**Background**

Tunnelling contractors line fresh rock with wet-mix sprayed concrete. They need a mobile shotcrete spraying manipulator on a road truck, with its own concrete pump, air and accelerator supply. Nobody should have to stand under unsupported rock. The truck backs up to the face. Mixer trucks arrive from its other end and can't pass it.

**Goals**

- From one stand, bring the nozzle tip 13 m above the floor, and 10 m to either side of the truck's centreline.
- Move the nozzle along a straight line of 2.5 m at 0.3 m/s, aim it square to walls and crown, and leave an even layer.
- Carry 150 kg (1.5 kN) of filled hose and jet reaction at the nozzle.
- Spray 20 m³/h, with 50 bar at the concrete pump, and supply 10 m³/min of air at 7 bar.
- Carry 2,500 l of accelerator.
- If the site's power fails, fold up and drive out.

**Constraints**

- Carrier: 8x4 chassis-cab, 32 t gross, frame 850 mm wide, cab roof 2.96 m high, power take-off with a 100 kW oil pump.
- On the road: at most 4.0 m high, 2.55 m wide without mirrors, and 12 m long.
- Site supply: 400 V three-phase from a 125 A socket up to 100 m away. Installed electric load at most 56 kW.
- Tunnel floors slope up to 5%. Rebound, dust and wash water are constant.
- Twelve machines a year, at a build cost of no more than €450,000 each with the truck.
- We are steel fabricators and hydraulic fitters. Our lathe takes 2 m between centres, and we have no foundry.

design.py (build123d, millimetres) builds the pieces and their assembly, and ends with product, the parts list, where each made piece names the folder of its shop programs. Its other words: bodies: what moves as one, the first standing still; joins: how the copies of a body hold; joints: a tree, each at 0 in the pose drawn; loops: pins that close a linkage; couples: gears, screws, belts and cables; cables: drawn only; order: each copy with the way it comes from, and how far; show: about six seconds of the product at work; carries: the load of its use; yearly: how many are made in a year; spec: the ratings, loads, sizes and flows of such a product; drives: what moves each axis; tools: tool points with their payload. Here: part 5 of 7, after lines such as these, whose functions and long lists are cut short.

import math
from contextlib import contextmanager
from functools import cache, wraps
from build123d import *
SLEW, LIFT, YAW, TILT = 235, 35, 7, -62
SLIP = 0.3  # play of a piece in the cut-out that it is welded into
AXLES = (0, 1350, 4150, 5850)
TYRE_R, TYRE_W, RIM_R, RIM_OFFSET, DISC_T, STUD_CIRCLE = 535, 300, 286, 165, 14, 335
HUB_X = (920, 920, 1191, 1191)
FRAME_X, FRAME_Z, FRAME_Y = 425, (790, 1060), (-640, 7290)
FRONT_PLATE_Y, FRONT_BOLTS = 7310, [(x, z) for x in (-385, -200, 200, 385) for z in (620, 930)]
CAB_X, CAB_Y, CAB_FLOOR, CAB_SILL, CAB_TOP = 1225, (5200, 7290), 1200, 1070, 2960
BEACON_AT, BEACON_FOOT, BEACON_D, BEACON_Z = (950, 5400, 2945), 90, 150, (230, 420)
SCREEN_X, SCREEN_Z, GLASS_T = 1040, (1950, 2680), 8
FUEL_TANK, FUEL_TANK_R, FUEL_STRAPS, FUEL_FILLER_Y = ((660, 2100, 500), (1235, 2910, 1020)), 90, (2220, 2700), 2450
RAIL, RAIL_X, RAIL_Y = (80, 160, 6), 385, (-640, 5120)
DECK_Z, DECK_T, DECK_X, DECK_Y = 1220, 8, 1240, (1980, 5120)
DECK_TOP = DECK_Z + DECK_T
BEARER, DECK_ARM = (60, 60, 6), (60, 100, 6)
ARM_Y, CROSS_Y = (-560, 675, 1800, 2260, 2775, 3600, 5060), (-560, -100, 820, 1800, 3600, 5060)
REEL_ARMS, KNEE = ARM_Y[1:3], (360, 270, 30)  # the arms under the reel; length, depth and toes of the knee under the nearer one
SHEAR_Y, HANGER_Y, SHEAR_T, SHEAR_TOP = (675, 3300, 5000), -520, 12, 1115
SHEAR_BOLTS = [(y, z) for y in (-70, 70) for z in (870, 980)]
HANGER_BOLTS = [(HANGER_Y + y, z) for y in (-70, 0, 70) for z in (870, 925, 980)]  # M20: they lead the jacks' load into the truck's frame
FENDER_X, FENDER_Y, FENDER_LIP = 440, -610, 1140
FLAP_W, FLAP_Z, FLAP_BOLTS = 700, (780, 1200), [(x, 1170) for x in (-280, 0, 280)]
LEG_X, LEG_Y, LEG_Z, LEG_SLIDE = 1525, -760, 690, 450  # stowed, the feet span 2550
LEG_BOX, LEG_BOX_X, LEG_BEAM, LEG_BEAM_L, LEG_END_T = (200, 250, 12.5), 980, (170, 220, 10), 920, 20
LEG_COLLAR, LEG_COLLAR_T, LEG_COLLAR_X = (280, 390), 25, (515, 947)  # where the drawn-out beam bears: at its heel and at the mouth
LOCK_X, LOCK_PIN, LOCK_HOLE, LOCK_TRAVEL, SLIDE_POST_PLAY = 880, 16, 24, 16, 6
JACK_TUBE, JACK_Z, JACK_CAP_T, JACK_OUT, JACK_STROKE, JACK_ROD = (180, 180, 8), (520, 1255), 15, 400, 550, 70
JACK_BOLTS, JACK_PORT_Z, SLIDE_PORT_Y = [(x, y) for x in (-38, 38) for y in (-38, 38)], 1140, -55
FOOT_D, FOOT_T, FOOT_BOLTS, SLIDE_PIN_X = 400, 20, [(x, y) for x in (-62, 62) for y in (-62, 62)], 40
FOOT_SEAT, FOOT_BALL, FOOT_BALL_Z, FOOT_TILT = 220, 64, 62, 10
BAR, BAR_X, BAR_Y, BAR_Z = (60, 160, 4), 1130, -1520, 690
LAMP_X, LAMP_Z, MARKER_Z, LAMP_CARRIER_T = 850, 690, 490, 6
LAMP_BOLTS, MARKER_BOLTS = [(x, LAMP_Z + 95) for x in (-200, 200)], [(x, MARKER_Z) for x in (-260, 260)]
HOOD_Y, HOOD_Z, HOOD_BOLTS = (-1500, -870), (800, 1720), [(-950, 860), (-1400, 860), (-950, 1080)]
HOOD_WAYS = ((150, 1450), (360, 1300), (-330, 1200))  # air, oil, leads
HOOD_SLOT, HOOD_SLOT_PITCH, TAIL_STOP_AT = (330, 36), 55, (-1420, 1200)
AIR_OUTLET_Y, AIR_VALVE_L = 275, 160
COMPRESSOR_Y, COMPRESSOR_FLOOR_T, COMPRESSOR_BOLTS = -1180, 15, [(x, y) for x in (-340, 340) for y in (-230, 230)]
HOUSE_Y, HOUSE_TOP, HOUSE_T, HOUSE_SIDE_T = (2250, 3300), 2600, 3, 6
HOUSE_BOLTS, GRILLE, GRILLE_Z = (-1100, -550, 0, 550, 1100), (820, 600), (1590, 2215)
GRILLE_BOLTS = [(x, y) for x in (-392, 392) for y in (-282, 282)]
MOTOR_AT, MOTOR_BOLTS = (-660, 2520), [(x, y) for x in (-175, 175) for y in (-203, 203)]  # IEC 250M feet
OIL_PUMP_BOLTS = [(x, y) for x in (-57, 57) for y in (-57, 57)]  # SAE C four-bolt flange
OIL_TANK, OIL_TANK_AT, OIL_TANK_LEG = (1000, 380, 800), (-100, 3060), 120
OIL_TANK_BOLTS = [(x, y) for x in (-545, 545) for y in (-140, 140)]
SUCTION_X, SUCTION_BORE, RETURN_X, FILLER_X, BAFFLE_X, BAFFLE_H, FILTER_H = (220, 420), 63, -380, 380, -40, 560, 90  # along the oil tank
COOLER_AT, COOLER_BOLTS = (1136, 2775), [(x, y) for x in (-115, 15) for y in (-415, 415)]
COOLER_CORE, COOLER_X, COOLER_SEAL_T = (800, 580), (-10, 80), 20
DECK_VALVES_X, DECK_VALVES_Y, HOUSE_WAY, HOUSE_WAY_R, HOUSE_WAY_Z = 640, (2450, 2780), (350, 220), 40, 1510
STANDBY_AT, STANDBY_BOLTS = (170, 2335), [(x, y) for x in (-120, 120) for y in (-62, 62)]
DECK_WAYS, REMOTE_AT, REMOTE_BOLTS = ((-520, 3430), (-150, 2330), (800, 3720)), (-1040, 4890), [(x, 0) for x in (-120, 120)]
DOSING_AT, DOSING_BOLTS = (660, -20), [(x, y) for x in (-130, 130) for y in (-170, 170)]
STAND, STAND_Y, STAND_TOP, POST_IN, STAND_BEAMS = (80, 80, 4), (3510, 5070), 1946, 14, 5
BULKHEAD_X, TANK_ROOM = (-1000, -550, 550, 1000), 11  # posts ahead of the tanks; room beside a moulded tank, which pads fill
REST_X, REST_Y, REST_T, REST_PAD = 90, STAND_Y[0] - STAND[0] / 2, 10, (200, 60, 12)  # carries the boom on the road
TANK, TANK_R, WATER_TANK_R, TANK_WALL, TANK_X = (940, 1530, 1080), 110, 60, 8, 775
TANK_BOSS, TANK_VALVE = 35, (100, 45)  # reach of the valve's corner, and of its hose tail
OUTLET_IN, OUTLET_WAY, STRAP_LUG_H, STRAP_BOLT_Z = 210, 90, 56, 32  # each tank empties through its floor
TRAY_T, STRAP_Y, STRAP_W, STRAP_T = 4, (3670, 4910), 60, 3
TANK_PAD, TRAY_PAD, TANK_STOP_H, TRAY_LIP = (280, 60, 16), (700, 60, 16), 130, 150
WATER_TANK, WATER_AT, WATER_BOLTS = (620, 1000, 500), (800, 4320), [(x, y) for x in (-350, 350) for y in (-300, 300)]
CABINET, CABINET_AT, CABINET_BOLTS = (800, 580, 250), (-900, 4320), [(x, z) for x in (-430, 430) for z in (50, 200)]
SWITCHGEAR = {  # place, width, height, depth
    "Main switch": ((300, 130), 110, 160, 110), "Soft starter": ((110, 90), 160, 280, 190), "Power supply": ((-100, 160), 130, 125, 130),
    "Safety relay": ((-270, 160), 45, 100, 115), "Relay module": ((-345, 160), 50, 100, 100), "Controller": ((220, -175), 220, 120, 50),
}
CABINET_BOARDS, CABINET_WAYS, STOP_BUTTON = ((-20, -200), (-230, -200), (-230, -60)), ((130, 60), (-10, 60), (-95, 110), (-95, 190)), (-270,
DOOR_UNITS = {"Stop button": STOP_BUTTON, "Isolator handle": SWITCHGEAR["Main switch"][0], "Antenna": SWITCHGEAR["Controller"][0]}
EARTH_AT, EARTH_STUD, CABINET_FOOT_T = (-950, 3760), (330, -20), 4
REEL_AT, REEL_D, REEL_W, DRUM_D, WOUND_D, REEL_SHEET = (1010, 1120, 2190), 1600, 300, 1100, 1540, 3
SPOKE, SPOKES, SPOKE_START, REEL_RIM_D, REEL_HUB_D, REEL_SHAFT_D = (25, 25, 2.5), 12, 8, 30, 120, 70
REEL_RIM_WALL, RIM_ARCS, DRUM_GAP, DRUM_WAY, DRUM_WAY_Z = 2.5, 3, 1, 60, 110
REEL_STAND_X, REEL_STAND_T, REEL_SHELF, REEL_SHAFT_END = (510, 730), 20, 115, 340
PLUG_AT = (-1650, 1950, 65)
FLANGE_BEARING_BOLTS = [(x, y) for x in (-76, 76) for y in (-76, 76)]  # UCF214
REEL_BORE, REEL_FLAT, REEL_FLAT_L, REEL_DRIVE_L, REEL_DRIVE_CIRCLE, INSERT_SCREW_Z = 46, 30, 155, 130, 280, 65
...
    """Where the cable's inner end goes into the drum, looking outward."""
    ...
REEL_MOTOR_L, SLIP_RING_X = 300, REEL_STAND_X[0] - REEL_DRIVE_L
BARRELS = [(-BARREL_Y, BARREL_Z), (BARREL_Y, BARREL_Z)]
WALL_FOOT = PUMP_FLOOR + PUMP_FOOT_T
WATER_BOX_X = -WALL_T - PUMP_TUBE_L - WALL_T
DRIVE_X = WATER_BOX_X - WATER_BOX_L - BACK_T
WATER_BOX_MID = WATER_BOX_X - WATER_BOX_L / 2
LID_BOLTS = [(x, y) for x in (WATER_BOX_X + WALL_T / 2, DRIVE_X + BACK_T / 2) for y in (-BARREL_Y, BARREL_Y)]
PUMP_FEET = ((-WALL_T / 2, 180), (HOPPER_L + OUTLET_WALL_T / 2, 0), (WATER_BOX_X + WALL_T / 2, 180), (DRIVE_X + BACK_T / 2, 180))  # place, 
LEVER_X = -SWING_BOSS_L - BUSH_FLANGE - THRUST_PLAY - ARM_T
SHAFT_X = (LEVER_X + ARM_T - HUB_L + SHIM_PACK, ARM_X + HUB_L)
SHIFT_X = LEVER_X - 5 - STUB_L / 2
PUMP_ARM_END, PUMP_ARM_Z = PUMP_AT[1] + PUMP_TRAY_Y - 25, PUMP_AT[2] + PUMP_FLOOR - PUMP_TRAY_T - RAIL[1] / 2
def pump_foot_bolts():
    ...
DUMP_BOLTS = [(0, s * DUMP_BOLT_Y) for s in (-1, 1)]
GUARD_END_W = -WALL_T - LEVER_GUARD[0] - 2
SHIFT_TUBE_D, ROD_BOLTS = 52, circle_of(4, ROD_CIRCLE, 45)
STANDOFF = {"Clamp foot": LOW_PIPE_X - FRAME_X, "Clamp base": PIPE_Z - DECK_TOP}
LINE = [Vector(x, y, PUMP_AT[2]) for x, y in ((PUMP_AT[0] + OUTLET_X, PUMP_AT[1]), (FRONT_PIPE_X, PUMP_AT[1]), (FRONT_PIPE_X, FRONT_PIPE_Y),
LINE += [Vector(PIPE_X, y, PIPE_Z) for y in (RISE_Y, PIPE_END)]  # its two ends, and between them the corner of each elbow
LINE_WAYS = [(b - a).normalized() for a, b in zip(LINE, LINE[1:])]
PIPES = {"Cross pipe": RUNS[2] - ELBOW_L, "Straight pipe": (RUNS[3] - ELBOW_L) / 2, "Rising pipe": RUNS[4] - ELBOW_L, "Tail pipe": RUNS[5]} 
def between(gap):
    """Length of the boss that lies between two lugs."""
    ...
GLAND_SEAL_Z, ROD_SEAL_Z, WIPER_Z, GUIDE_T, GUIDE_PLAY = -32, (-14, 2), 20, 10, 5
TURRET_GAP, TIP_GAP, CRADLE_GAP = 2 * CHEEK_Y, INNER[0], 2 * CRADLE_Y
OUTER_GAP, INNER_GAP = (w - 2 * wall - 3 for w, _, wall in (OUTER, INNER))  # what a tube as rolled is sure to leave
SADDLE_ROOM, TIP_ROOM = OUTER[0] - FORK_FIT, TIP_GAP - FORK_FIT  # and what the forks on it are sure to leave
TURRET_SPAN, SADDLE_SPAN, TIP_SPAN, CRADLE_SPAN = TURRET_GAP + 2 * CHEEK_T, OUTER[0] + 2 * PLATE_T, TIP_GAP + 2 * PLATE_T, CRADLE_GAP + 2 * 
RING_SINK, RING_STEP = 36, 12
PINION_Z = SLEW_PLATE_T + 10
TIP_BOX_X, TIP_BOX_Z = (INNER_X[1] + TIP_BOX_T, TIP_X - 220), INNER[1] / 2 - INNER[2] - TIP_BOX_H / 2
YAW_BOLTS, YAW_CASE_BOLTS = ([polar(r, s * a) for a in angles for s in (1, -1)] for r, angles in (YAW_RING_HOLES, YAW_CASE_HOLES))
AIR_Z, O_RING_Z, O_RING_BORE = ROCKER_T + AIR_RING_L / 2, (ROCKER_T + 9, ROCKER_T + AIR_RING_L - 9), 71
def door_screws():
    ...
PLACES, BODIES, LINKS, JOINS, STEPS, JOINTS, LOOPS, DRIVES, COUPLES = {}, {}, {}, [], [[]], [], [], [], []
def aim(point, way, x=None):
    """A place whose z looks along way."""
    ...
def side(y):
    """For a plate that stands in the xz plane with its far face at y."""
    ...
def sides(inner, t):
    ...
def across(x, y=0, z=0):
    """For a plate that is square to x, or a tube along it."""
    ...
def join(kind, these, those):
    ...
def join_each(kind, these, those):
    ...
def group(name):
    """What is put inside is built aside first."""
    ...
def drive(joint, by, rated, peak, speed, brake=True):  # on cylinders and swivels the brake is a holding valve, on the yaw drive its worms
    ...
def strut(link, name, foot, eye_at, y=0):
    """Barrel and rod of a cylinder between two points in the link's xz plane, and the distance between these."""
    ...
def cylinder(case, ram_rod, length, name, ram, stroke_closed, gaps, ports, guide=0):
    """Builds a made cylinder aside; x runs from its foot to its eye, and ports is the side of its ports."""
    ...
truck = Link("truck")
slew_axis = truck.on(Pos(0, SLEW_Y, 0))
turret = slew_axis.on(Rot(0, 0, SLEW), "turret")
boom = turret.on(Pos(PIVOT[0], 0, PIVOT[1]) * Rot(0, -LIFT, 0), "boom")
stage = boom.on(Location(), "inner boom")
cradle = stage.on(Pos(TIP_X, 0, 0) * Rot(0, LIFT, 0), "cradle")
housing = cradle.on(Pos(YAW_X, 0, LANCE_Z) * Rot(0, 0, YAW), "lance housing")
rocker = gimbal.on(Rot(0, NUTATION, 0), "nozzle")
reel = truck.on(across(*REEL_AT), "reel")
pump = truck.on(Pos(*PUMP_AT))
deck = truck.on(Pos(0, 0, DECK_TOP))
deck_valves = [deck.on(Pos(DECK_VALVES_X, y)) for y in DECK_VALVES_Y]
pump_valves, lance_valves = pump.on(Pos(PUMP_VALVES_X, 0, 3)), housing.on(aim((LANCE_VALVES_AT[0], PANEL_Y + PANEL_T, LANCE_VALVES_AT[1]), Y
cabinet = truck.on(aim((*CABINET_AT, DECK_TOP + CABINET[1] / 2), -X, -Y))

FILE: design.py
turret_valves, turret_box = (turret.on(side(-CHEEK_Y - CHEEK_T) * Pos(*at)) for at in (TURRET_VALVES_AT, TURRET_BOX_AT))
cradle_box = cradle.on(aim((CRADLE_BOX_AT[0], CRADLE_W / 2, CRADLE_BOX_AT[1]), Y, -X))
nozzle = rocker.on(across(-ROCKER_L - ROCKER_T / 2, 0, NOZZLE_Z))
air_valve = truck.on(aim((HOOD_WAYS[0][0], COMPRESSOR_Y + AIR_OUTLET_Y, HOOD_WAYS[0][1]), Y, Z))
standby = deck.on(Pos(*STANDBY_AT))
mixing_tee = nozzle.on(Rot(0, 0, AIR_PORT) * aim((54, 0, AIR_Z), X, -Z))


# ---------------------------------------------------------------- assembly, in its order


def place_truck():
    parts = truck.add("Truck chassis") + truck.add("Truck cab") + truck.add("Truck bumper") + truck.add("Truck fuel tank")
    parts += truck.add("Truck window", across(CAB_X - GLASS_T), across(-CAB_X)) + truck.add("Truck windscreen", screen_place().location)
    parts += truck.add("Truck mirror", Pos(CAB_X, 7120, 2300), Pos(-CAB_X, 7120, 2300) * Rot(0, 0, 180))
    parts += truck.add("Truck beacon", Pos(BEACON_AT)) + truck.add("Truck tank strap", *(Pos(0, y, 0) for y in FUEL_STRAPS))
    for k, (y, x) in enumerate(zip(AXLES, HUB_X)):
        for s, hand in ((1, "right"), (-1, "left")):
            wheel = truck.on(aim((s * x, y, TYRE_R), X * s, Y * s), f"{hand} wheel {len(AXLES) - k}")
            discs = [Location(), Rot(180, 0, 0)] if k < 2 else [Pos(0, 0, DISC_T)]
            parts += wheel.add("Truck hub") + wheel.add("Truck twin rim" if k < 2 else "Truck rim", discs[0]) + wheel.add("Truck tyre", *(d * Pos(0, 0, -RIM_OFFSET) for d in discs))
            truck.joint(wheel.name, "hinge", wheel, (s * x, y, TYRE_R), X)
            if k >= 2:
                parts += truck.add("Truck mudguard", aim((s * (x + DISC_T - RIM_OFFSET), y, TYRE_R), X * s, Y * s))
    truck.fit(parts)


def place_subframe():
    with group("subframe") as whole:
        rails = truck.put("Subframe rail", *(aim((s * RAIL_X, RAIL_Y[0], DECK_Z - RAIL[1] / 2), Y, X) for s in (1, -1)))
        truck.put("Cross tube", *(across(RAIL[0] / 2 - RAIL_X, y, DECK_Z - 80) for y in CROSS_Y), weld=rails)
        hangers, edges, arms, shears = [], [], [], []
        for s, rail in zip((1, -1), rails):
            outside = FRAME_X if s > 0 else -FRAME_X - SHEAR_T
            shears += truck.put("Shear plate", *(across(outside, y) for y in SHEAR_Y), way=X * s, weld=[rail])
            hangers += truck.put("Tail hanger", across(outside), way=X * s, weld=[rail])
            arms.append(truck.put("Deck arm", *(aim((s * FRAME_X, y, DECK_Z - DECK_ARM[1] / 2), X * s, Y) for y in ARM_Y), weld=[rail]))
            edges += truck.put("Edge rail", aim((s * (DECK_X - BEARER[0] / 2), EDGE_Y, DECK_Z - BEARER[1] / 2), Y, -X), way=X * s, weld=arms[-1])
        truck.put("Arm knee", side(REEL_ARMS[0] + SHEAR_T / 2), way=X, travel=900, weld=shears[:1] + arms[0][1:2])
        box = truck.put("Outrigger box", across(-LEG_BOX_X, LEG_Y, LEG_Z), way=X, travel=1600, weld=hangers)
        for x in LEG_COLLAR_X:
            for s in (1, -1):
                truck.put("Outrigger collar", aim((s * x, LEG_Y, LEG_Z), X * s, Y * s), way=X * s, travel=LEG_BOX_X - x + 10, weld=box)
        truck.put("Compressor floor", Pos(0, COMPRESSOR_Y, HOOD_Z[0] - COMPRESSOR_FLOOR_T), weld=hangers, travel=400)
        bar = truck.put("Lamp bar", across(-BAR_X, BAR_Y - BAR[0] / 2, BAR_Z), way=-Y, weld=hangers)
        truck.put("Lamp carrier", *(Pos(s * LAMP_X, 0, 0) * side(BAR_Y - BAR[0]) for s in (1, -1)), way=-Y, weld=bar)
        soles = slew_axis.put("Pedestal sole", *(Pos(s * RAIL_X, 0, DECK_Z) for s in (1, -1)))
        walls_ = slew_axis.put("Pedestal side", *(across(s * RAIL_X - PEDESTAL_T / 2) for s in (1, -1)))
        join_each("weld", soles + walls_, rails + soles)
        ends = slew_axis.put("Pedestal end", *(side(y + PEDESTAL_T / 2) for y in PEDESTAL_ENDS), travel=750, weld=walls_ + rails)
        slew_axis.put("Slew plate", Pos(0, 0, PEDESTAL_Z), weld=walls_ + ends)
        floor = truck.put("Deck plate", Pos(0, 0, DECK_Z), weld=rails + edges)
        water, half = deck.on(Pos(*WATER_AT)), WATER_TANK[1] / 2 + TANK_ROOM
        for s in (1, -1):
            stop = water.put("Tank stop", Rot(0, 0, 90 - 90 * s) * side(half + DECK_T), weld=floor)
            water.pad(stop, (0, s * half, TANK_STOP_H - TANK_PAD[1] / 2), -Y * s, X)
        fender_ = truck.put("Right fender", across(FENDER_X), weld=edges[:1] + arms[0][1:3])
        truck.put("Left fender", across(-DECK_X), weld=edges[1:] + arms[1][1:3])
        stands = truck.put("Reel stand", *(across(x, *REEL_AT[1:]) for x in REEL_STAND_X), weld=fender_)
        truck.put("Reel shelf", Pos(0, REEL_AT[1], REEL_AT[2] - REEL_SHELF - 10), weld=stands)
        x, z, ys = STAND_X - STAND[0] / 2, STAND_TOP - STAND[1] / 2, (STAND_Y[0] + STAND[0] / 2, STAND_Y[1] - STAND[0] / 2)
        tops, beams = [], []
        for s in (1, -1):
            posts = truck.put("Stand post", *(Pos(s * (x - POST_IN), y, DECK_TOP) for y in ys), weld=floor)
            tops += truck.put("Stand side", aim((s * x, STAND_Y[0], z), Y, X * s), weld=posts)
            truck.put("Crush tube", *(aim((s * (STAND_X - STAND[0]), y, z), X * s) for y in STRAP_Y), way=X * s, weld=tops[-1:])
        for y in (ys[0] + (ys[1] - ys[0]) * k / (STAND_BEAMS - 1) for k in range(STAND_BEAMS)):
            posts = truck.put("Stand post", *(Pos(s * (RAIL_X - POST_IN), y, DECK_TOP) for s in (1, -1)), weld=floor)
            beams += truck.put("Stand beam", across(STAND[0] - STAND_X, y, z), weld=tops + posts)
        tray = truck.put("Tank tray", across(0, STAND_MID, STAND_TOP), weld=tops + beams)
        bulkhead = truck.put("Stand post", *(Pos(x, STAND_Y[1] + STAND[0] / 2, STAND_TOP - STAND[1]) for x in BULKHEAD_X), way=Y, weld=beams[-1:] + tray)
        rest = truck.on(Pos(0, REST_Y, 0))
        posts = rest.put("Rest post", *(Pos(s * REST_X, 0, STAND_TOP - STAND[1]) for s in (1, -1)), way=-Y, weld=beams[:1] + tray)
        fork = rest.put("Rest fork", Rot(90, 0, 0), weld=posts)
        rest.put("Rest pad", Pos(0, 0, REST_Z), glue=fork)
        for post, post_x in zip(bulkhead, BULKHEAD_X):
            truck.plug("Stand plug", post, (post_x, STAND_Y[1] + STAND[0] / 2, 2 * (STAND_TOP - STAND[1]) - DECK_TOP), Z)
        bed = truck.on(Pos(0, STAND_MID, STAND_TOP + TRAY_T))
        for half in (bed, bed.on(Rot(0, 0, 180))):
            half.put("Strap lug", *(across(TANK_INNER_X, y - STAND_MID) for y in STRAP_Y), weld=tray)
            for s in (1, -1):
                stop = half.put("Tank stop", across(TANK_INNER_X - TANK_ROOM - DECK_T, s * TANK[1] / 4), weld=tray)
                half.pad(stop, (TANK_INNER_X - TANK_ROOM, s * TANK[1] / 4, TANK_STOP_H - TANK_PAD[1] / 2), X, Y)
                half.pad(tray, (TANK_X, s * (TANK[1] / 2 + TANK_ROOM), TRAY_LIP - TRAY_T - TRAY_PAD[1] / 2), -Y * s, X, name="Tray pad")
        for s, rail, edge, top in zip((1, -1), rails, edges, tops):
            truck.plug("Edge plug", edge, (s * (DECK_X - BEARER[0] / 2), DECK_Y[1], DECK_Z - BEARER[1] / 2), Y)
            truck.plug("Bar plug", bar[0], (s * BAR_X, BAR_Y - BAR[0] / 2, BAR_Z), X * s, Y)
            for end, way in enumerate((-Y, Y)):
                truck.plug("Rail plug", rail, (s * RAIL_X, RAIL_Y[end], DECK_Z - RAIL[1] / 2), way)
                truck.plug("Stand plug", top, (s * x, STAND_Y[end], z), way)
    truck.fit(whole, travel=700)
    for s in (1, -1):
        truck.screws("Bolt M16x40", [(s * (FRAME_X + SHEAR_T), y0 + y, z) for y0 in SHEAR_Y for y, z in SHEAR_BOLTS], X * s)
        truck.screws("Bolt M20x45", [(s * (FRAME_X + SHEAR_T), y, z) for y, z in HANGER_BOLTS], X * s)


def place_tail():
    for s, hand in ((1, "right"), (-1, "left")):
        truck.on(Pos(s * (DECK_X + FENDER_X) / 2, 0, 0) * side(FENDER_Y)).unit("Mud flap", "Bolt M8x12", FLAP_BOLTS, 3, path=[Z * 3, X * s * FLAP_W * 1.2])
        lamps = truck.on(Pos(s * LAMP_X, 0, 0) * side(BAR_Y - BAR[0] - LAMP_CARRIER_T))
        lamps.unit("Tail lamp", "Screw M6x10", LAMP_BOLTS)
        lamps.unit("Marker plate", "Screw M6x10", MARKER_BOLTS)
        box = truck.on(Pos(0, LEG_Y, 0) * Rot(0, 0, 90 - 90 * s))
        leg = box.on(Pos(LEG_X, 0, 0), f"{hand} leg")
        foot, sole = leg.on(Location(), f"{hand} foot"), leg.on(Location(), f"{hand} sole")
        with group(f"{hand} outrigger") as whole:
            root = aim((-JACK_TUBE[0] / 2, 0, LEG_Z), -X, Y)
            beam = leg.put("Outrigger beam", root)
            leg.put("Outrigger end", root, way=X, weld=beam)
            tube = leg.put("Jack housing", Pos(0, 0, JACK_Z[0]), way=X, weld=beam)
            leg.put("Jack cap", Pos(0, 0, JACK_Z[1]), weld=tube)
            leg.put("Jack guide", Pos(0, 0, JACK_Z[0] - JACK_CAP_T), way=-Z, weld=tube)
            jack = leg.fit(leg.add("Jack barrel", Pos(0, 0, JACK_Z[1])) + foot.add("Jack rod") + sole.add("Jack socket"), -Z, 800)
            leg.screws("Bolt M12x35", JACK_BOLTS, z=JACK_Z[1] + JACK_CAP_T)
            sole.put("Jack foot", aim((0, 0, FOOT_T), -Z, X), way=-Z)
            sole.screws("Countersunk screw M12x35", FOOT_BOLTS, -Z, 0.3)
            slider = leg.fit(box.add("Slide barrel", Pos(SLIDE_PIN_X, 0, LEG_Z)) + leg.add("Slide rod", Pos(-JACK_TUBE[0] / 2 - LEG_END_T, 0, LEG_Z)), -X, 1000)
        box.fit(whole, X, 1100)
        box.screws("Bolt M16x270", [(SLIDE_PIN_X, 0, LEG_Z + LEG_BOX[1] / 2)])
        box.screws("Nut M16", [(SLIDE_PIN_X, 0, LEG_Z - LEG_BOX[1] / 2)], -Z)
        seat = truck.on(aim((s * LOCK_X, LEG_Y - LEG_BOX[0] / 2, LEG_Z), -Y, X))
        bolt = seat.on(Location(), f"{hand} road lock")
        seat.fit(seat.add("Lock case") + bolt.add("Lock bolt"), travel=30)
        box.joint(f"{hand} outrigger", "slide", leg, (LEG_BOX_X, 0, LEG_Z), X, (-LEG_SLIDE, 0))
        leg.joint(f"{hand} jack", "slide", foot, (0, 0, JACK_Z[0]), Z, (JACK_OUT - JACK_STROKE, JACK_OUT))
        foot.joint(sole.name, "ball", sole, (0, 0, FOOT_BALL_Z), Z, (-FOOT_TILT, FOOT_TILT), slack=True, after={f"{hand} jack": JACK_OUT / 4})
        seat.joint(bolt.name, "slide", bolt, ORIGIN, Z, (-LOCK_TRAVEL, 0), after={f"{hand} outrigger": -LEG_SLIDE})
        drive(f"{hand} outrigger", slider, 12000, 16000, 100)
        drive(f"{hand} jack", jack[:2], 140000, 165000, 60)
    truck.on(Pos(0, COMPRESSOR_Y, HOOD_Z[0])).unit("Compressor", "Bolt M12x30", COMPRESSOR_BOLTS, 14)
    with group("compressor hood") as whole:
        hood = truck.put("Compressor hood")
        truck.put("Compressor wall", side(HOOD_Y[1] - 8), way=Y, weld=hood)
        truck.put("Compressor roof", side(HOOD_Y[1] + 15), weld=hood)
        truck.put("Small grommet", *(side(HOOD_Y[1] - 8) * Pos(*p) for p in HOOD_WAYS), way=Y, travel=40)
        truck.on(aim((-HOOD_X, *TAIL_STOP_AT), -X, Z)).stop_button()
    truck.fit(whole, travel=950)
    air_valve.put("Air valve", travel=80)
    for s in (1, -1):
        truck.screws("Bolt M8x16", [(s * HOOD_X, y, z) for y, z in HOOD_BOLTS], X * s)

def place_deck_units():
    deck.put("Deck grommet", *(Pos(*p, -DECK_T) for p in DECK_WAYS), travel=40)
    motor = deck.on(Pos(*MOTOR_AT))
    shaft = motor.on(across(0, 0, 250), "motor shaft")
    by = motor.fit(motor.add("Electric motor") + shaft.add("Motor rotor"))
    motor.screws("Bolt M20x55", MOTOR_BOLTS, z=25)
    motor.screws("Nut M20", MOTOR_BOLTS, -Z, -DECK_T, lambda x, y: [-Z * 70, -X * 900])
    shaft.put("Shaft coupling")
    flange = motor.on(across(BELL_X, 0, 250))
    flange.fit(flange.add("Oil pump") + shaft.add("Oil pump shaft", Pos(0, 0, BELL_X)))
    motor.joint("power pack", "hinge", shaft, (0, 0, 250), X)
    drive("power pack", by, 355, 850, 8880, False)
    flange.screws("Screw M12x45", OIL_PUMP_BOLTS, z=20, aside=lambda x, y: [Vector(x, abs(y)) * 2 if y > 0 else X * x * 3, Y * 400])
    oil = deck.on(Pos(*OIL_TANK_AT))
    with group("oil tank") as whole:
        shells = []
        for turn, (name, mouths) in zip((0, 180), OIL_MOUTHS.items()):
            half = oil.on(across(0, 0, OIL_TANK_LEG + OIL_TANK[2] / 2) * Rot(0, 0, turn))
            shells += half.put(name, way=-X - Y, weld=shells)
            if turn == 0:
                half.put("Oil baffle", Pos(0, 0, BAFFLE_X), way=X + Y, weld=shells)
            for fitting, _, at, way in mouths:
                half.put(fitting, aim(at, way), way=way, travel=700, weld=shells[-1:])
        for turn in (0, 180):
            oil.on(Rot(0, 0, turn)).put("Oil tank end", Rot(90, 0, 0), way=X, weld=shells)
    oil.fit(whole)
    oil.screws("Bolt M8x12", OIL_TANK_BOLTS, z=4)
    cooler = deck.on(Pos(*COOLER_AT))
    core = cooler.unit("Oil cooler", "Bolt M8x16", COOLER_BOLTS, 6)
    cooler.put("Cooler seal", across(COOLER_X[1], 0, COOLER_Z), way=X, travel=30, glue=core)
    standby.unit("Standby pump", "Screw M8x16", STANDBY_BOLTS, 6)
    for bank in deck_valves:
        bank.unit("Valve bank", "Screw M8x20", VALVE_BOLTS, 10)
    house = truck.on(Pos(0, HOUSE_MID, 0))
    with group("power housing") as whole:
        halves = []
        for s in (1, -1):
            halves += house.put("Housing half", aim(ORIGIN, X * s, Y * s), way=-Y * s, weld=halves)
        for s in (1, -1):
            house.put("Housing side", aim((s * HOUSE_X, 0, 0), X * s, Y * s), way=X * s, weld=halves)
            house.put("Housing trim", *(aim((x * DECK_VALVES_X, s * (HOUSE_Y[1] - HOUSE_MID - HOUSE_T), HOUSE_WAY_Z), Y * s, X) for x in (1, -1)), way=Y * s, travel=40)
    truck.fit(whole, travel=1100)
    deck.screws("Bolt M8x12", deck_holes()[: 2 * len(HOUSE_BOLTS)], z=HOUSE_T)
    for s in (1, -1):
        for z in GRILLE_Z:
            house.on(aim((s * (HOUSE_X + HOUSE_SIDE_T), 0, z), X * s, Y * s)).unit("Grille", "Screw M6x8", GRILLE_BOLTS, 2)
    with group("switchgear") as whole:
        cabinet.put("Cabinet")
        for name, (at, _, h, _) in SWITCHGEAR.items():
            cabinet.on(Pos(*at, 14)).unit(name, "Screw M5x12", [(0, s * (h / 2 + 10)) for s in (-1, 1)])
        for at in CABINET_BOARDS:
            cabinet.on(Pos(*at)).board(14)
        door = cabinet.on(Pos(0, 0, CABINET[2]))
        door.unit("Cabinet door", "Screw M6x16", door_screws(), 6)
        for name, at in DOOR_UNITS.items():
            door.on(Pos(*at, 6)).sensor(name, 150)
    cabinet.fit(whole, travel=400)
    cabinet.screws("Bolt M8x12", [(x, CABINET_FOOT_T - CABINET[1] / 2, z) for x, z in CABINET_BOLTS], Y)
    deck.put("Earth stud", Pos(*EARTH_AT), travel=20)
    remote = deck.on(Pos(*REMOTE_AT))
    holder = remote.put("Remote holder", path=[Z * 20, -X * 400])
    remote.screws("Bolt M8x12", REMOTE_BOLTS, z=4, aside=lambda x, y: [Z * 80, -X * 600])
    remote.put("Remote console", Pos(0, 0, 12), path=[Z * 80, -X * 400], rests=holder)
    water = deck.on(Pos(*WATER_AT))
    with group("water tank") as whole:
        vessel = water.put("Water tank")
        water.put("Tank cap", Pos(0, 0, WATER_TANK[2]), press=vessel)
        for k, y in enumerate(y for x, y in WATER_BOLTS if x > 0):
            with group(f"water strap {k + 1}") as lined:
                strap = water.put("Water tank strap", Pos(0, y, 0) * Rot(90, 0, 0))
                water.pad(strap, (0, y, WATER_TANK[2] + TANK_ROOM), -Z, X, 550)
                for s in (1, -1):
                    water.pad(strap, (s * (WATER_TANK[0] / 2 + TANK_ROOM), y, WATER_TANK[2] / 2), -X * s, Z)
            water.fit(lined, travel=550)
    water.fit(whole, path=[Z * (TANK_BOSS + 5), X * 900])
    water.put("Tank valve", aim((0, outlet_y(WATER_TANK), -TANK_BOSS), -Z, -Y), way=-Z, travel=40)
    join("rests", vessel, ["Deck plate-1"])
    water.screws("Bolt M8x12", WATER_BOLTS, z=3, aside=lambda x, y: [Y * math.copysign(260, y), X * 1000])
    tray = truck.on(Pos(0, STAND_MID, STAND_TOP + TRAY_T))
    tanks = tray.put("Accelerator tank", Pos(TANK_X, 0, 0), Pos(-TANK_X, 0, 0), rests=["Tank tray-1"])
    join_each("press", tray.put("Tank cap", Pos(TANK_X, 0, TANK[2]), Pos(-TANK_X, 0, TANK[2])), tanks)
    for s, tail in ((1, -Y), (-1, X)):
        tray.put("Tank valve", aim((s * TANK_X, outlet_y(TANK), -TANK_BOSS), -Z, tail), path=[-Z * 130, X * s * 700])
    for s in (1, -1):
        truck.put("Tank strap", *(Pos(0, y, 0) * Rot(0, 0, 90 - 90 * s) * Rot(90, 0, 0) for y in STRAP_Y), travel=1200)
        truck.screws("Bolt M10x16", [(s * (TANK_INNER_X - STRAP_T), y, STAND_TOP + TRAY_T + STRAP_BOLT_Z) for y in STRAP_Y], -X * s)
        truck.screws("Bolt M10x100", [(s * (STAND_X + STRAP_T), y, STAND_TOP - STAND[1] / 2) for y in STRAP_Y], X * s)
        truck.screws("Nut M10", [(s * (STAND_X - STAND[0]), y, STAND_TOP - STAND[1] / 2) for y in STRAP_Y], -X * s, aside=lambda x, y: [-Z * 120, X * s * 400])
    deck.on(Pos(*DOSING_AT)).unit("Dosing pump", "Screw M8x20", DOSING_BOLTS, 10)


def place_reel():
    fixed = lambda x: truck.on(across(x, *REEL_AT[1:]))
    turning = lambda x: reel.on(Pos(0, 0, x - REEL_AT[0]))
    for x in REEL_STAND_X:
        fixed(x).fit(fixed(x + REEL_STAND_T).add("Bearing housing") + turning(x + REEL_STAND_T).add("Bearing insert"), Y)
        fixed(x + REEL_STAND_T).screws("Bolt M16x40", FLANGE_BEARING_BOLTS, z=22, aside=lambda x, y: [X * math.copysign(200, x), Y * 1000])
    cleat = reel.on(Rot(0, 0, REEL_WAY[1]) * Pos(CLEAT_R, 0, REEL_FACE))
    with group("reel") as whole:
        hub = reel.put("Reel hub", Pos(0, 0, -REEL_FACE - SPOKE[1]))
        turning(REEL_SHAFT_END).put("Reel shaft", way=-Z, travel=400, weld=hub)
        drum = reel.put("Reel drum", travel=400)
        for s in (1, -1):
            flange = reel.on(Rot(90 - 90 * s, 0, 0))
            sheet = flange.put("Reel disc", Pos(0, 0, REEL_W / 2), travel=600, weld=drum)
            if s > 0:
                cleat.put("Cleat pad", weld=sheet)
            z = REEL_FACE + SPOKE[1] / 2
            spokes = flange.put("Reel spoke", *(Rot(0, 0, 360 * k / SPOKES + SPOKE_START) * across(REEL_HUB_D / 2, 0, z) for k in range(SPOKES)), travel=600, weld=sheet)
            join("weld", spokes[::3], hub)
            for k in range(RIM_ARCS):
                own = spokes[k * SPOKES // RIM_ARCS: (k + 1) * SPOKES // RIM_ARCS]
                flange.put("Reel rim", Pos(0, 0, z) * Rot(0, 0, 360 * k / RIM_ARCS + SPOKE_START - 180 / SPOKES), travel=600, weld=own)
    reel.fit(whole, travel=550)
    reel.put("Disc grommet", Pos(*polar(*REEL_WAY), REEL_W / 2), travel=60)
    cleat.on(Pos(0, 0, CLEAT_PAD[2])).unit("Cable cleat", "Bolt M10x20", CLEAT_BOLTS, CLEAT_T, travel=60)
    reel.on(drum_way(-3.9)).put("Drum grommet", travel=20)
    for x in REEL_STAND_X:
        turning(x + REEL_STAND_T).screws("Set screw M10x10", [(REEL_SHAFT_D / 2 + 10, 0, INSERT_SCREW_Z)], X)
    back = aim(ORIGIN, -Z, X)
    motor = truck.fit(fixed(REEL_STAND_X[0]).add("Reel drive", back) + turning(REEL_STAND_X[0]).add("Reel drive sleeve", back), -X, 200)
    fixed(REEL_STAND_X[0]).on(back).screws("Bolt M12x30", circle_of(4, REEL_DRIVE_CIRCLE), z=14)
    ring = fixed(SLIP_RING_X).on(back)
    ring.fit(ring.add("Slip ring case") + turning(SLIP_RING_X).add("Slip ring rotor", back), travel=60)
    ring.screws("Screw M8x20", circle_of(4, SLIP_RING_CIRCLE, 45), z=10)
    reel.fit(reel.add("Trailing cable"), in_place="wound")
    truck.put("Mains plug", aim(PLUG_AT, -X))
    reel.on(Location(), truck.name).joint("reel", "hinge", reel, ORIGIN, Z)
    drive("reel", motor, 1200, 1500, 60)


def place_pump():
    with group("pump carrier") as whole:
        back = truck.put("Pump back plate", side(FRONT_PLATE_Y + 15))
        arms = truck.put("Pump arm", *(aim((s * PUMP_ARM_X, FRONT_PLATE_Y + 15, PUMP_ARM_Z), Y, X) for s in (1, -1)), way=Y, weld=back)
        for s, arm in zip((1, -1), arms):  # a knee laps each arm's inner web, from its middle up
            corner = (s * (PUMP_ARM_X - (RAIL[0] + SHEAR_T) / 2), FRONT_PLATE_Y + 15, PUMP_ARM_Z)
            truck.put("Arm knee", aim(corner, X, Z) * Pos(-Vector(*KNEE_CORNER, SHEAR_T / 2)), weld=back + [arm])
        pump.put("Pump tray", across(0), weld=arms)
        for s, arm in zip((1, -1), arms):
            truck.plug("Rail plug", arm, (s * PUMP_ARM_X, PUMP_ARM_END, PUMP_ARM_Z), Y)
        pump.put("Head lamp", *(aim((x, PUMP_TRAY_Y + PUMP_TRAY_T, HEAD_LAMP_Z), Y, X) for x in HEAD_LAMP_X), way=Y, travel=30)
    truck.fit(whole, Y)
    truck.screws("Bolt M20x45", [(x, FRONT_PLATE_Y + 15, z) for x, z in FRONT_BOLTS], Y)
    swing = pump.on(Rot(SWING, 0, 0), "swing tube")
    dump = pump.on(Pos(HOPPER_L / 2, 0, HOPPER_SIDE[0][1] - DUMP_RING_T))
    feet = [Pos(x, 0, PUMP_FLOOR) * Rot(0, 0, turn) for x, turn in PUMP_FEET]
    with group("concrete pump") as whole:
        inlet = pump.put("Hopper inlet wall", across(-WALL_T))
        hub = pump.put("Swing boss", across(-SWING_BOSS_L / 2), way=-X, weld=inlet)
        posts = pump.put("Anchor post", *(aim((-WALL_T, s * SHIFT_ANCHOR[0], SHIFT_ANCHOR[1]), -X) for s in (1, -1)), way=-X, weld=inlet)
        for s, post in zip((1, -1), posts):
            inward = Vector(0, *polar(1, 90 + s * (90 - SHELF_SLOPE)))
            pump.put("Anchor shelf", aim(Vector(0, s * SHIFT_ANCHOR[0], SHIFT_ANCHOR[1]) + inward * ANCHOR_D / 2, X.cross(inward), X), way=-X, weld=inlet + [post])
        trough = []
        for s in (1, -1):
            trough += pump.put("Hopper side", aim((HOPPER_L / 2, 0, 0), X * s, Y * s), way=X, weld=inlet + trough)
        outlet = pump.put("Hopper outlet wall", across(HOPPER_L), way=X, weld=trough)
        pump.put("Outlet rib", Pos(OUTLET_FACE, 0, OUTLET_RIB_Z), way=X, weld=outlet)
        dump.put("Dump ring", way=-Z, weld=trough)
        join_each("weld", pump.put("Pump foot", *feet[:2], way=-Z), inlet + outlet)
        pump.bushes(SWING_D, hub, (-SWING_BOSS_L / 2, 0, 0), X, SWING_BOSS_L)
        pump.put("Grease nipple", aim((-SWING_BOSS_L / 2, SWING_BOSS_D / 2, 0), Y), way=Y, travel=20)
        pump.on(across(0)).unit("Wear plate", "Countersunk screw M12x35", WEAR_BOLTS, WEAR_T - 0.3, path=[Z * 30, Y * 820])
        with group("swing tube") as valve:
            arm = swing.put("Swing arm", across(ARM_X))
            swing.put("Swing hub", across(ARM_X), way=-X, weld=arm)
            swing.put("Ring socket", across(ARM_X, 0, -SWING_R), way=-X, weld=arm)
            lean = Vector(JOURNAL_X - ARM_X - ARM_T, 0, SWING_R).normalized()
            tube = swing.put("Swing tube", aim((ARM_X + ARM_T, 0, -SWING_R), lean, Y.cross(lean)), way=X, weld=arm)
            swing.put("Swing journal", across(JOURNAL_X), way=X, weld=tube)
            swing.put("Thrust ring", across(WEAR_T + 17, 0, -SWING_R), way=-X)
            swing.put("Cutting ring", across(WEAR_T + 0.05, 0, -SWING_R), way=-X)
        pump.fit(valve, travel=820)
        pump.put("Swing seal", across(BUSH_FLANGE), travel=520)
        swing.put("Swing shaft", aim((SHAFT_X[0], 0, 0), X, Z), way=-X)
        inner_end = swing.on(across(ARM_X + HUB_L))
        inner_end.put("Shaft washer", path=[Z * 5, Y * 800])
        inner_end.screws("Bolt M20x45", [(0, 0)], z=SHAFT_WASHER[1], aside=lambda x, y: [Y * 800])
        swing.screws("Set screw M12x25", [(ARM_X + HUB_SCREW_Z, 0, HUB_D / 2)])
        with group("outlet") as bearing:
            seat = pump.put("Outlet housing", across(0))
            pump.put("Outlet bush", across(0), way=-X, travel=100, press=seat)
            for x in JOURNAL_SEALS[::-1]:
                pump.put("Journal seal", across(x), way=-X, travel=100)
            pump.on(across(OUTLET_FACE + 20)).put("Grease nipple", Pos(*polar(*GREASE_AT)), travel=20)
        pump.fit(bearing, X)
        pump.on(across(0)).screws("Screw M12x45", circle_of(6, OUTLET_CIRCLE), z=OUTLET_FACE + 20)
        rotor = pump.on(Pos(0, 0, AGITATOR_Z), "agitator")
        with group("agitator") as paddles:
            bar = rotor.put("Agitator bar", across(AGITATOR_GAP + AGITATOR_HUB_L))
            for k, (name, (x, _)) in enumerate(PADDLES.items()):
                for turn in (90 * k, 90 * k + 180):
                    rotor.on(Rot(turn, 0, 0)).put(name, aim((x, 0, AGITATOR_BAR / 2), Vector(*polar(1, 270 - PADDLE_PITCH)), Z), weld=bar)
            for x, way in ((AGITATOR_GAP, -X), (HOPPER_L - AGITATOR_GAP - AGITATOR_HUB_L, X)):
                rotor.put("Agitator hub", across(x), way=way, weld=bar)
        pump.fit(paddles, travel=400)
        pump.put("Agitator seal", *(across(x, 0, AGITATOR_Z) for x in (0, HOPPER_L - AGITATOR_GAP)), travel=320)
        pump.on(across(-WALL_T, 0, AGITATOR_Z)).put("Agitator stub", way=-Z, travel=100)
        pump.screws("Screw M8x25", [(-WALL_T - 10, y, AGITATOR_Z) for y in (-34, 34)], -X)
        flange = aim((OUTLET_FACE, 0, 0), -X, Y)
        motor = pump.fit(pump.add("Orbital motor", Pos(0, 0, AGITATOR_Z) * flange) + rotor.add("Orbital shaft", flange), X, 130)
        pump.on(Pos(0, 0, AGITATOR_Z) * flange).screws("Screw M12x35", MOTOR_FLANGE_BOLTS, -Z, -15)
        pump.joint("agitator", "hinge", rotor, (0, 0, AGITATOR_Z), X)
        drive("agitator", motor, 500, 700, 180, False)
        with group("swing lever") as crank:
            lever = swing.put("Swing lever", across(LEVER_X))
            outer_hub = swing.on(aim((LEVER_X + ARM_T, 0, 0), -X, Y))
            outer_hub.put("Swing hub", weld=lever)
            pins = [aim((LEVER_X, s * LEVER_PINS[0], LEVER_PINS[1]), -X) for s in (1, -1)]
            swing.put("Lever pin", *pins, way=-X, weld=lever)
        swing.fit(crank, -X, 80)
        outer_hub.put("Shim pack", Pos(0, 0, HUB_L - SHIM_PACK), travel=20)
        outer_hub.on(Pos(0, 0, HUB_L)).unit("Shaft washer", "Bolt M20x45", [(0, 0)], SHAFT_WASHER[1], travel=20)
        outer_hub.screws("Set screw M12x25", [(0, HUB_D / 2, HUB_SCREW_Z)], Y)
        pump.joint("swing tube", "hinge", swing, ORIGIN, X, (-2 * SWING, 0))
        shifters = []
        for s, hand, pin in zip((1, -1), ("front", "back"), pins):
            tip, anchor = (Rot(SWING, 0, 0) * pin).position, (s * SHIFT_ANCHOR[0], SHIFT_ANCHOR[1])
            case, ram, length = strut(pump.on(Pos(SHIFT_X, 0, 0) * Rot(0, 0, 90)), f"{hand} shift", anchor, (tip.Y, tip.Z))
            pivots = [link.on(aim((SHIFT_X + STUB_L / 2, *at), -X)) for link, at in ((pump, anchor), (swing, (s * LEVER_PINS[0], LEVER_PINS[1])))]
            with group(f"{hand} shift cylinder") as bushed:
                eyes = pump.fit(case.add("Shift barrel") + ram.add("Shift rod"))
                for link, lug in zip((case, ram), eyes):
                    link.put("Eye bush", aim(ORIGIN, Y, Z), way=Y, travel=40, press=[lug])
                    link.put("Grease nipple", Pos(0, 0, EYE_D / 2), travel=20)
            shifters += eyes
            for pivot in pivots:
                pivot.put("Pivot ring", travel=40)
            pump.fit(bushed, -X, 40)
            for pivot in pivots:
                pivot.on(Pos(0, 0, STUB_L)).unit("End washer", "Bolt M10x20", [(0, 0)], 6, travel=20)
            pump.joint(case.name, "hinge", case, (SHIFT_X, *anchor), X)
            case.joint(ram.name, "slide", ram, (length, 0, 0), X, (round(308 - length), round(488 - length)))
            swing.loop(ram, (SHIFT_X, s * LEVER_PINS[0], LEVER_PINS[1]), X)
        drive("swing tube", shifters[:2], 3200, 4000, 300, False)
        with group("lever guard") as shut:
            hood = pump.put("Lever guard", Rot(90, 0, 0))
            for s in (1, -1):
                pump.put("Guard end", aim((LEVER_GUARD[0] + GUARD_END_W / 2, 0, 0), X * s, Y * s), way=Y * s, weld=hood)
            pump.put("Small grommet", *(across(LEVER_GUARD[0] - 3, *p) for p in GUARD_WAYS), way=-X, travel=30)
        pump.fit(shut, -X)
        pump.screws("Bolt M8x12", [(-WALL_T - 3, y, z) for y, z in LEVER_GUARD_BOLTS], -X)
        flanges = (-WALL_T - PUMP_FLANGE_T, WATER_BOX_X + WALL_T)
        for hand, at in zip(("back", "front"), BARRELS):
            pump.put("Tube gasket", across(-GASKET_GAP - 0.5, *at), way=-X, travel=30)
            with group(f"{hand} delivery cylinder") as barrel_:
                tube = pump.put("Delivery tube", across(WATER_BOX_X + 1, *at))
                for x, way in zip(flanges, (X, -X)):
                    pump.put("Delivery flange", across(x, *at), way=way, weld=tube)
            pump.fit(barrel_, -X, 30)
            pump.on(across(flanges[0], *at)).screws("Screw M16x40", PUMP_FLANGE_BOLTS, -Z, aside=lambda x, y: [-Z * 230, Y * math.copysign(45, y), X * math.copysign(600, at[0])])
        with group("drive end") as drive_end:
            front = pump.put("Water box front", across(WATER_BOX_X))
            trough = pump.put("Water box trough", across(WATER_BOX_X - WATER_BOX_L), way=-X, weld=front)
            web = pump.put("Water box web", Pos(WATER_BOX_MID, 0, 0) * side(WEB_T / 2), way=-X, weld=front + trough)
            rear = pump.put("Water box back", across(DRIVE_X), way=-X, weld=trough + web)
            pump.put("Drain plug", aim((WATER_BOX_MID, DRAIN_Y, WATER_BOX_FLOOR), -Z), way=-Z, travel=30)
            join_each("weld", pump.put("Pump foot", *feet[2:], way=-Z), front + rear)
            for hand, at, x in zip(("back", "front"), BARRELS, PISTON_AT):
                plunger, seat = pump.on(aim((x, *at), -X, Y), f"{hand} pump piston"), pump.on(aim((DRIVE_X, *at), -X, Y))
                by = pump.fit(seat.add("Drive barrel") + plunger.add("Drive rod", Pos(0, 0, CORE_L + DOG_BONE_L)), -X, 750)
                seat.screws("Screw M16x50", DRIVE_BOLTS, z=20)
                ends = (plunger.on(Pos(0, 0, CORE_L)), plunger.on(Pos(0, 0, CORE_L + DOG_BONE_L) * Rot(180, 0, 0)))
                with group(f"{hand} spacer") as spacer:
                    bar = ends[0].put("Spacer bar")
                    for end in ends:
                        end.put("Spacer flange", way=-Z, travel=30, weld=bar)
                plunger.fit(spacer, -Z)
                plunger.put("Pump piston", way=-Z)
                for end, end_up in zip(ends, (-Y, Y)):
                    end.screws("Bolt M12x30", ROD_BOLTS, z=SPACER_FLANGE_T, aside=lambda x, y: [X * math.copysign(50, x), end_up * 300])
                plunger.put("Pump piston seal", way=-Z, travel=80)
                pump.joint(plunger.name, "slide", plunger, (x, *at), X, (-40 - PUMP_STROKE - x, -40 - x))
                drive(plunger.name, by, 127000, 159000, 300, False)
        pump.fit(drive_end, -X, 600)
        for at in BARRELS:
            pump.on(across(flanges[1] + PUMP_FLANGE_T, *at)).screws("Screw M16x40", PUMP_FLANGE_BOLTS, aside=lambda x, y: [Y * math.copysign(45, y), X * math.copysign(600, at[0])])
    pump.fit(whole)
    gate = dump.on(Pos(0, 0, -GATE_GAP - GATE_T))
    with group("dump gate") as whole:
        flap = gate.put("Dump gate")
        gate.put("Gate gasket", Pos(0, 0, GATE_T), glue=flap)
    gate.fit(whole, -Z, 100)
    gate.screws("Bolt M16x40", DUMP_BOLTS, -Z)
    pump.screws("Bolt M10x20", pump_foot_bolts(), z=WALL_FOOT, aside=lambda x, y: [Z * 100, Y * math.copysign(260, y), Z * 900])
    pump.put("Grate mount", *(Pos(*p, HOPPER_TOP) for p in GRATE_BOLTS), travel=20)
    grate = pump.on(Pos(0, 0, HOPPER_TOP + GRATE_MOUNT))
    with group("grate") as whole:
        rim = grate.put("Grate")
        for turn in (0, 180):
            rim = rim + grate.put("Grate rim", Pos(HOPPER_L / 2, 0, GRATE_T) * Rot(0, 0, turn), weld=rim)
        grate.on(Pos(VIBRATOR_X, 0, GRATE_T) * Rot(0, 0, 90)).unit("Vibrator", "Screw M8x16", [(x, 0) for x in SENSOR_BOLTS], 8)
    grate.fit(whole)
    grate.screws("Bolt M10x20", GRATE_BOLTS, z=GRATE_T)
    with group("pump cover") as whole:
        pump.put("Pump cover", across(0))
        pump_valves.unit("Valve bank", "Screw M8x25", VALVE_BOLTS, 10)
        pump_valves.screws("Nut M8", VALVE_BOLTS, -Z, -3)
        pump.on(Pos(PUMP_STOP_X, 0, 3) * Rot(0, 0, 90)).stop_button()
    pump.fit(whole, travel=400)
    pump.screws("Bolt M8x12", PUMP_COVER_BOLTS, z=PUMP_FLOOR + 3)
    pump.on(Pos(0, 0, 3)).unit("Water box lid", "Screw M8x20", LID_BOLTS, 3, travel=30)


def couple(joint, these, shell="Coupling shell", onward=((), ())):
    """Two shells from either side of the joint's x axis; onward gives the moves that bring each one there, where it is hemmed in."""
    for s, moves in zip((1, -1), onward):
        joint.put(shell, Rot(0, 0, 90 - 90 * s), way=X * s, travel=100, path=moves and [X * s * 75, *moves], clamp=these)
    for turn in (0, 180):
        joint.on(Rot(0, 0, turn)).screws("Screw M12x35", [(SHELL_LUG, SHELL_BOLT_Y[shell], 0)], X)


def on_line(k, along=0):
    """On the line's kth straight, so far past its elbow; z runs with the concrete, and x is the side that a coupling's first shell comes from."""
    way = LINE_WAYS[k]
    return truck.on(aim(LINE[k] + way * (ELBOW_L * (k > 0) + along), way, (Y, X, Y, Z, Y, Z)[k]))


def elbow(k, way):
    return truck.put("Elbow", aim(LINE[k], LINE_WAYS[k].cross(LINE_WAYS[k - 1]), LINE_WAYS[k - 1]), way=way, travel=30)


def welded_pipe(start, name, **how):
    """Gives the tube and its two weld ends."""
    with group(f"{name.lower()} {len(PLACES.get(name, [])) + 1}") as whole:
        tube = start.put(name, Pos(0, 0, WELD_END_L))
        near = start.put("Weld end", way=-Z, travel=30, weld=tube)
        far = start.put("Weld end", Pos(0, 0, PIPES[name]) * Rot(180, 0, 0), travel=30, weld=tube)
    truck.fit(whole, **how)
    return tube, near, far

def place_line():
    """Along the truck's frame, and up through the deck to the right fender."""
    seats = [("Clamp foot", truck.on(aim((LOW_PIPE_X, y, PUMP_AT[2]), Y, X))) for y in PIPE_CLAMPS_LOW] + [("Clamp base", truck.on(aim((PIPE_X, y, PIPE_Z), -Y, Z))) for y in PIPE_CLAMPS_HIGH]
    for name, seat in seats:
        seat.put(name, way=X, travel=60)
        seat.screws("Screw M8x16", [(6 - STANDOFF[name], CLAMP_REACH, s) for s in SENSOR_BOLTS], X)
    length = PIPES["Straight pipe"]
    rear, front = (welded_pipe(on_line(3, k * length), "Straight pipe", path=[X * 35, Y * (k + 1) * (length + 50)]) for k in (1, 0))
    couple(on_line(3, length), front[2] + rear[1], onward=([-Y * 900], ()))
    with group("rear line") as whole:
        bend = elbow(4, Z)
        _, near, far = welded_pipe(on_line(4), "Rising pipe", way=LINE_WAYS[4], travel=30)
        couple(on_line(4), bend + near)
        crest = elbow(5, LINE_WAYS[4])
        couple(on_line(4, PIPES["Rising pipe"]), far + crest)
        tail, near, far = welded_pipe(on_line(5), "Tail pipe", way=-Y, travel=30)
        couple(on_line(5), crest + near)
        end = on_line(5, PIPES["Tail pipe"])
        reducer = end.put("Reducer", travel=30)
        couple(end, far + reducer)
        mouth = end.on(Pos(0, 0, REDUCER_L))
        couple(mouth, reducer + mouth.put("Hose end", travel=30), "Hose shell")
    truck.fit(whole, travel=400)
    couple(on_line(3, 2 * length), rear[2] + bend)
    for (_, seat), held in zip(seats, 2 * rear[0] + 2 * front[0] + reducer + tail):
        seat.put("Clamp cap", way=X, travel=80, clamp=[held])
        seat.screws("Screw M8x20", [(CLAMP_LUG, s * CLAMP_BOLT_Y, 0) for s in (1, -1)], X)
    place_pump()
    with group("front line") as whole:
        first, second = elbow(1, X), elbow(2, -Y)
        couple(on_line(1), first + second)
        _, near, far = welded_pipe(on_line(2), "Cross pipe", way=-X, travel=30)
        couple(on_line(2), second + near)
        third = elbow(3, -X)
        couple(on_line(2, PIPES["Cross pipe"]), far + third)
    truck.fit(whole, X, 800)
    couple(on_line(0), ["Outlet housing-1"] + first, onward=((), [-Y * 220, Z * 700]))
    couple(on_line(3), third + front[1])


def place_turret():
    rings = slew_axis.fit(slew_axis.add("Slewing inner ring", Pos(0, 0, RING_Z)) + turret.add("Slewing outer ring", Pos(0, 0, RING_Z)))
    slew_axis.screws("Screw M16x80", circle_of(RING_BOLTS, RING_CIRCLES[0]), z=RING_Z + RING_H - RING_STEP - RING_SINK)
    seat = slew_axis.on(Pos(0, PINION_Y, PEDESTAL_Z))
    pinion = seat.on(Rot(0, 0, 90 + (180 - (SLEW - 270) * RING_TEETH) / PINION_TEETH), "slew pinion")
    motor = seat.fit(seat.add("Slew gearmotor") + pinion.add("Slew shaft"), path=[-Z * 110, -Y * 300])
    seat.screws("Screw M12x40", circle_of(*GEARMOTOR_BOLTS), -Z, -18, lambda x, y: [X * math.copysign(90, x), -Y * 600])
    gear = pinion.put("Pinion", Pos(0, 0, PINION_Z), travel=100)
    pinion.on(Pos(0, 0, PINION_Z + PINION_W)).unit("Pinion washer", "Bolt M16x40", [(0, 0)], 8, travel=30)
    slew_axis.put("Pinion guard", Pos(0, 0, SLEW_TOP) * Rot(90, 0, 0), travel=120)
    slew_axis.screws("Bolt M8x12", PINION_GUARD_BOLTS, z=SLEW_TOP + 3)
    slew_axis.joint("slew", "hinge", turret, (0, 0, RING_Z), Z, (90 - SLEW, 450 - SLEW))
    seat.joint("slew pinion", "hinge", pinion, ORIGIN, Z)
    COUPLES.append({"follows": "slew pinion", "drive": "slew", "ratio": -RING_TEETH / PINION_TEETH, "between": gear + rings[1:]})
    drive("slew", motor, 19000, 22000, 5)
    eye_at = (boom.frame * Pos(LIFT_EYE[0], 0, LIFT_EYE[1])).position
    eye_at = (turret.frame.inverse() * Pos(eye_at)).position
    case, ram, length = strut(turret, "lift", LIFT_FOOT, (eye_at.X, eye_at.Z))
    with group("turret") as whole:
        base = turret.put("Turret base", Pos(0, 0, TURRET_Z))
        near, far = sides(CHEEK_Y, CHEEK_T)
        cheeks = turret.put("Turret cheek", near, weld=base) + turret.put("Turret valve cheek", far, weld=base)
        turret.put("Turret front web", across(TURRET_FRONT - 18), way=X, weld=base + cheeks)
        turret.put("Turret back web", across(TURRET_BACK + 10), way=-X, weld=base + cheeks)
        for s, cheek in zip((1, -1), cheeks):
            start = Pos(HOSE_ARM_AT[0], s * (CHEEK_Y + CHEEK_T + HOSE_ARM_D / 2), HOSE_ARM_AT[1])
            turret.put("Hose arm", start * Rot(0, HOSE_ARM_RISE, 0) * aim(ORIGIN, Y, -X), way=Y * s, weld=[cheek])
        turret.put("Lamp bracket", side(CHEEK_Y + CHEEK_T + LAMP_BRACKET_T), way=Y, weld=cheeks[:1])
        lift, by, span = cylinder(case, ram, length, "Lift", BIG_RAM, LIFT_RAM, (TURRET_GAP, SADDLE_ROOM), Z)
        case.fit(lift, X, 1200)
        turret.pin("Turret pin", BIG_PIN, LIFT_FOOT, TURRET_SPAN, 0)
    turret.fit(whole)
    turret.screws("Bolt M16x55", circle_of(RING_BOLTS, RING_CIRCLES[1]), z=TURRET_FLOOR,
                  aside=lambda x, y: [Y * math.copysign(70, y) if abs(y) > CHEEK_Y else Z * 200, *[X * 320] * (x > 0 and abs(y) < CHEEK_Y), Z * 1500])
    turret.put("Key way plug", Pos(*KEY_WAY_AT, TURRET_FLOOR), travel=30, press=base)
    turret.put("Cheek trim", side(-CHEEK_Y) * Pos(*CHEEK_WAY), way=-Y, travel=40)
    turret_valves.unit("Valve bank", "Screw M8x25", VALVE_BOLTS, 10)
    turret_box.node("Screw M6x16")
    turret.put("Work lamp", aim((TURRET_LAMP_AT[0], CHEEK_Y + CHEEK_T + LAMP_BRACKET_T, TURRET_LAMP_AT[1]), Y, X), way=Y)
    turret.joint("lift", "hinge", boom, (PIVOT[0], 0, PIVOT[1]), -Y, (-10 - LIFT, 70 - LIFT))
    turret.joint(case.name, "hinge", case, (LIFT_FOOT[0], 0, LIFT_FOOT[1]), Y)
    case.joint(ram.name, "slide", ram, (length, 0, 0), X, span)
    boom.loop(ram, (LIFT_EYE[0], 0, LIFT_EYE[1]), Y)
    drive("lift", by, 100000, 125000, 4)  # a port relief valve at 80 bar limits the pull


def pads(link, name, x, section, outward, travel):
    """Four slide pads that go in from the end of a tube, and their screws."""
    for way, size in ((Y, section[0]), (-Y, section[0]), (Z, section[1]), (-Z, section[1])):
        link.put(name, aim(X * x + way * (size / 2 - section[2]), -way, X if section is SLEEVE else X.cross(way)), path=[outward * (travel + 2), way * 40, X.cross(way) * 250])
        link.screws("Bolt M10x16", [X * (x + o) + way * size / 2 for o in PAD_BOLTS], way)


def place_boom():
    with group("boom") as whole:
        tube = boom.put("Outer boom", across(OUTER_X[0]))
        boom.put("Boom doubler", Pos(0, 0, OUTER[1] / 2), weld=tube)
        boom.put("Hose hanger", across(HANGER_X[0]), way=X, travel=OUTER_X[1], weld=tube)
        boom.put("Hose hanger", across(HANGER_X[1]), way=X, travel=OUTER_X[1], weld=tube)
        boom.put("Boom collar", across(OUTER_X[1] - PLATE_T - 8), way=X, weld=tube)
        saddles = [c for s, place in zip((1, -1), sides(OUTER[0] / 2, PLATE_T)) for c in boom.put("Boom saddle", place, way=Y * s, weld=tube)]
        hub = boom.put("Boom boss", aim(ORIGIN, Y, X), way=Y, weld=saddles)
        boom.put("Boom tail plate", across(OUTER_X[0] - 6), way=-X, weld=tube)
        boom.bushes(BIG_PIN, hub, ORIGIN, Y, between(TURRET_GAP))
        with group("inner boom") as inner:
            tube = stage.put("Inner boom", across(INNER_X[0]))
            cheeks = [c for s, place in zip((1, -1), sides(TIP_GAP / 2, PLATE_T)) for c in stage.put("Tip cheek", place, way=Y * s, weld=tube)]
            end = stage.put("Tip end plate", across(INNER_X[1]), way=X, weld=tube + cheeks)
            floor = stage.put("Tip roof", aim(Z * TIP_BOX_Z, Y, X), way=X, weld=cheeks + end)
            stage.put("Tip roof", aim(Z * TIP_BOX_Z, -Y, X), way=X, weld=cheeks + end + floor)
            heel = INNER_X[0] + BOOM_PAD_BACK
            for s in (1, -1):
                stage.put("Heel frame", across(heel + s * (HEEL_PAD[0] + HEEL_FRAME + SLIP) / 2 - HEEL_FRAME / 2), way=-X, weld=tube)
            case, ram = boom.on(Pos(TELESCOPE_FOOT[0], 0, 0)), stage.on(Pos(TELESCOPE_EYE[0], 0, 0))
            telescope, by, span = cylinder(case, ram, TELESCOPE_RAM[1], "Telescope", SMALL_RAM, TELESCOPE_RAM, (OUTER_GAP, INNER_GAP), Z, guide=GUIDE_T)
            stage.fit(telescope, -X, TELESCOPE_RAM[1] + 100)
            stage.pin("Tip pin", SMALL_PIN, TELESCOPE_EYE, TIP_SPAN, 90)
            for way, size in ((Y, INNER[0]), (-Y, INNER[0]), (Z, INNER[1]), (-Z, INNER[1])):
                stage.on(aim(X * heel + way * size / 2, way, X)).unit("Heel pad", "Countersunk screw M6x16", [(x, 0) for x in PAD_BOLTS], PAD[2] - PAD_WEAR)
        boom.fit(inner, X, OUTER_X[1])
        boom.pin("Telescope pin", SMALL_PIN, TELESCOPE_FOOT, SADDLE_SPAN, 90)
        pads(boom, "Mouth pad", OUTER_X[1] - BOOM_PAD_BACK, OUTER, X, BOOM_PAD_BACK + MOUTH_PAD[1] / 2)
    boom.fit(whole, Z, 500)
    turret.pin("Turret pin", BIG_PIN, PIVOT, TURRET_SPAN, 270)
    boom.pin("Lift eye pin", BIG_PIN, LIFT_EYE, SADDLE_SPAN, 90)
    for name, x in (("Inclinometer", BOOM_SENSOR_X), ("Wire sensor", WIRE_SENSOR_X)):
        boom.on(aim((x, -OUTER[0] / 2, 0), -Y, X)).sensor(name)
    boom.joint("telescope", "slide", stage, (OUTER_X[1], 0, 0), X, span)
    drive("telescope", by, 60000, 70000, 100)  # a port relief valve at 90 bar limits the push


def place_cradle():
    with group("cradle") as whole:
        top = cradle.put("Cradle top", Pos(0, 0, CRADLE_TOP))
        plates = cradle.put("Cradle plate", *sides(CRADLE_Y, CRADLE_T), way=-Z, weld=top)
        hub = cradle.put("Cradle boss", aim(ORIGIN, Y, X), way=Y, weld=plates)
        cradle.put("Cradle skirt", across(0), way=-Z, weld=top)
        cradle.put("Hose eye", across(CRADLE_X[1]), way=X, weld=top)
        cradle.bushes(SMALL_PIN, hub, ORIGIN, Y, between(TIP_ROOM))
        for way in (Y, -Y):
            cradle.put("Cradle shims", aim(way * (TIP_ROOM / 2 - END_PLAY), way), way=way, travel=20)
        seat = cradle.on(Pos(YAW_X, 0, CRADLE_TOP + CRADLE_T))
        worms = seat.fit(seat.add("Yaw drive case") + housing.add("Yaw drive ring", Pos(0, 0, LANCE_BASE_Z - YAW_DRIVE_H)))
        seat.screws("Screw M16x45", YAW_CASE_BOLTS, -Z, -CRADLE_T)
    cradle.fit(whole, X)
    stage.pin("Tip pin", SMALL_PIN, (TIP_X, 0), TIP_SPAN, 180)
    eye_at = (stage.frame.inverse() * cradle.frame * Pos(PITCH_EYE[0], 0, PITCH_EYE[1])).position
    case, ram, length = strut(stage, "pitch", PITCH_FOOT, (eye_at.X, eye_at.Z))
    pitch, by, span = cylinder(case, ram, length, "Pitch", SMALL_RAM, PITCH_RAM, (TIP_ROOM, CRADLE_GAP), -Z)
    stage.fit(pitch, path=[-X * 20 - Z * 60, -X * 200 - Z * 200])
    stage.pin("Tip pin", SMALL_PIN, PITCH_FOOT, TIP_SPAN, 0)
    cradle.pin("Lever eye pin", SMALL_PIN, PITCH_EYE, CRADLE_SPAN, 90)
    stage.joint("pitch", "hinge", cradle, (TIP_X, 0, 0), -Y, (LIFT - 100, LIFT + 30))
    stage.joint(case.name, "hinge", case, (PITCH_FOOT[0], 0, PITCH_FOOT[1]), Y)
    case.joint(ram.name, "slide", ram, (length, 0, 0), X, span)
    cradle.loop(ram, (PITCH_EYE[0], 0, PITCH_EYE[1]), Y)
    drive("pitch", by, 15000, 30000, 8)
    cradle_box.node("Screw M6x10")
    cradle.on(Pos(CRADLE_SENSOR_X, 0, CRADLE_TOP + CRADLE_T) * Rot(0, 0, 90)).sensor("Inclinometer")
    seat.joint("yaw", "hinge", housing, ORIGIN, Z, (-180 - YAW, 180 - YAW))
    drive("yaw", worms, 9600, 13000, 8)  # the cradle works level; tipped on end with the lance full out, it would take 11 kNm, so there the controller stops the lance 500 short
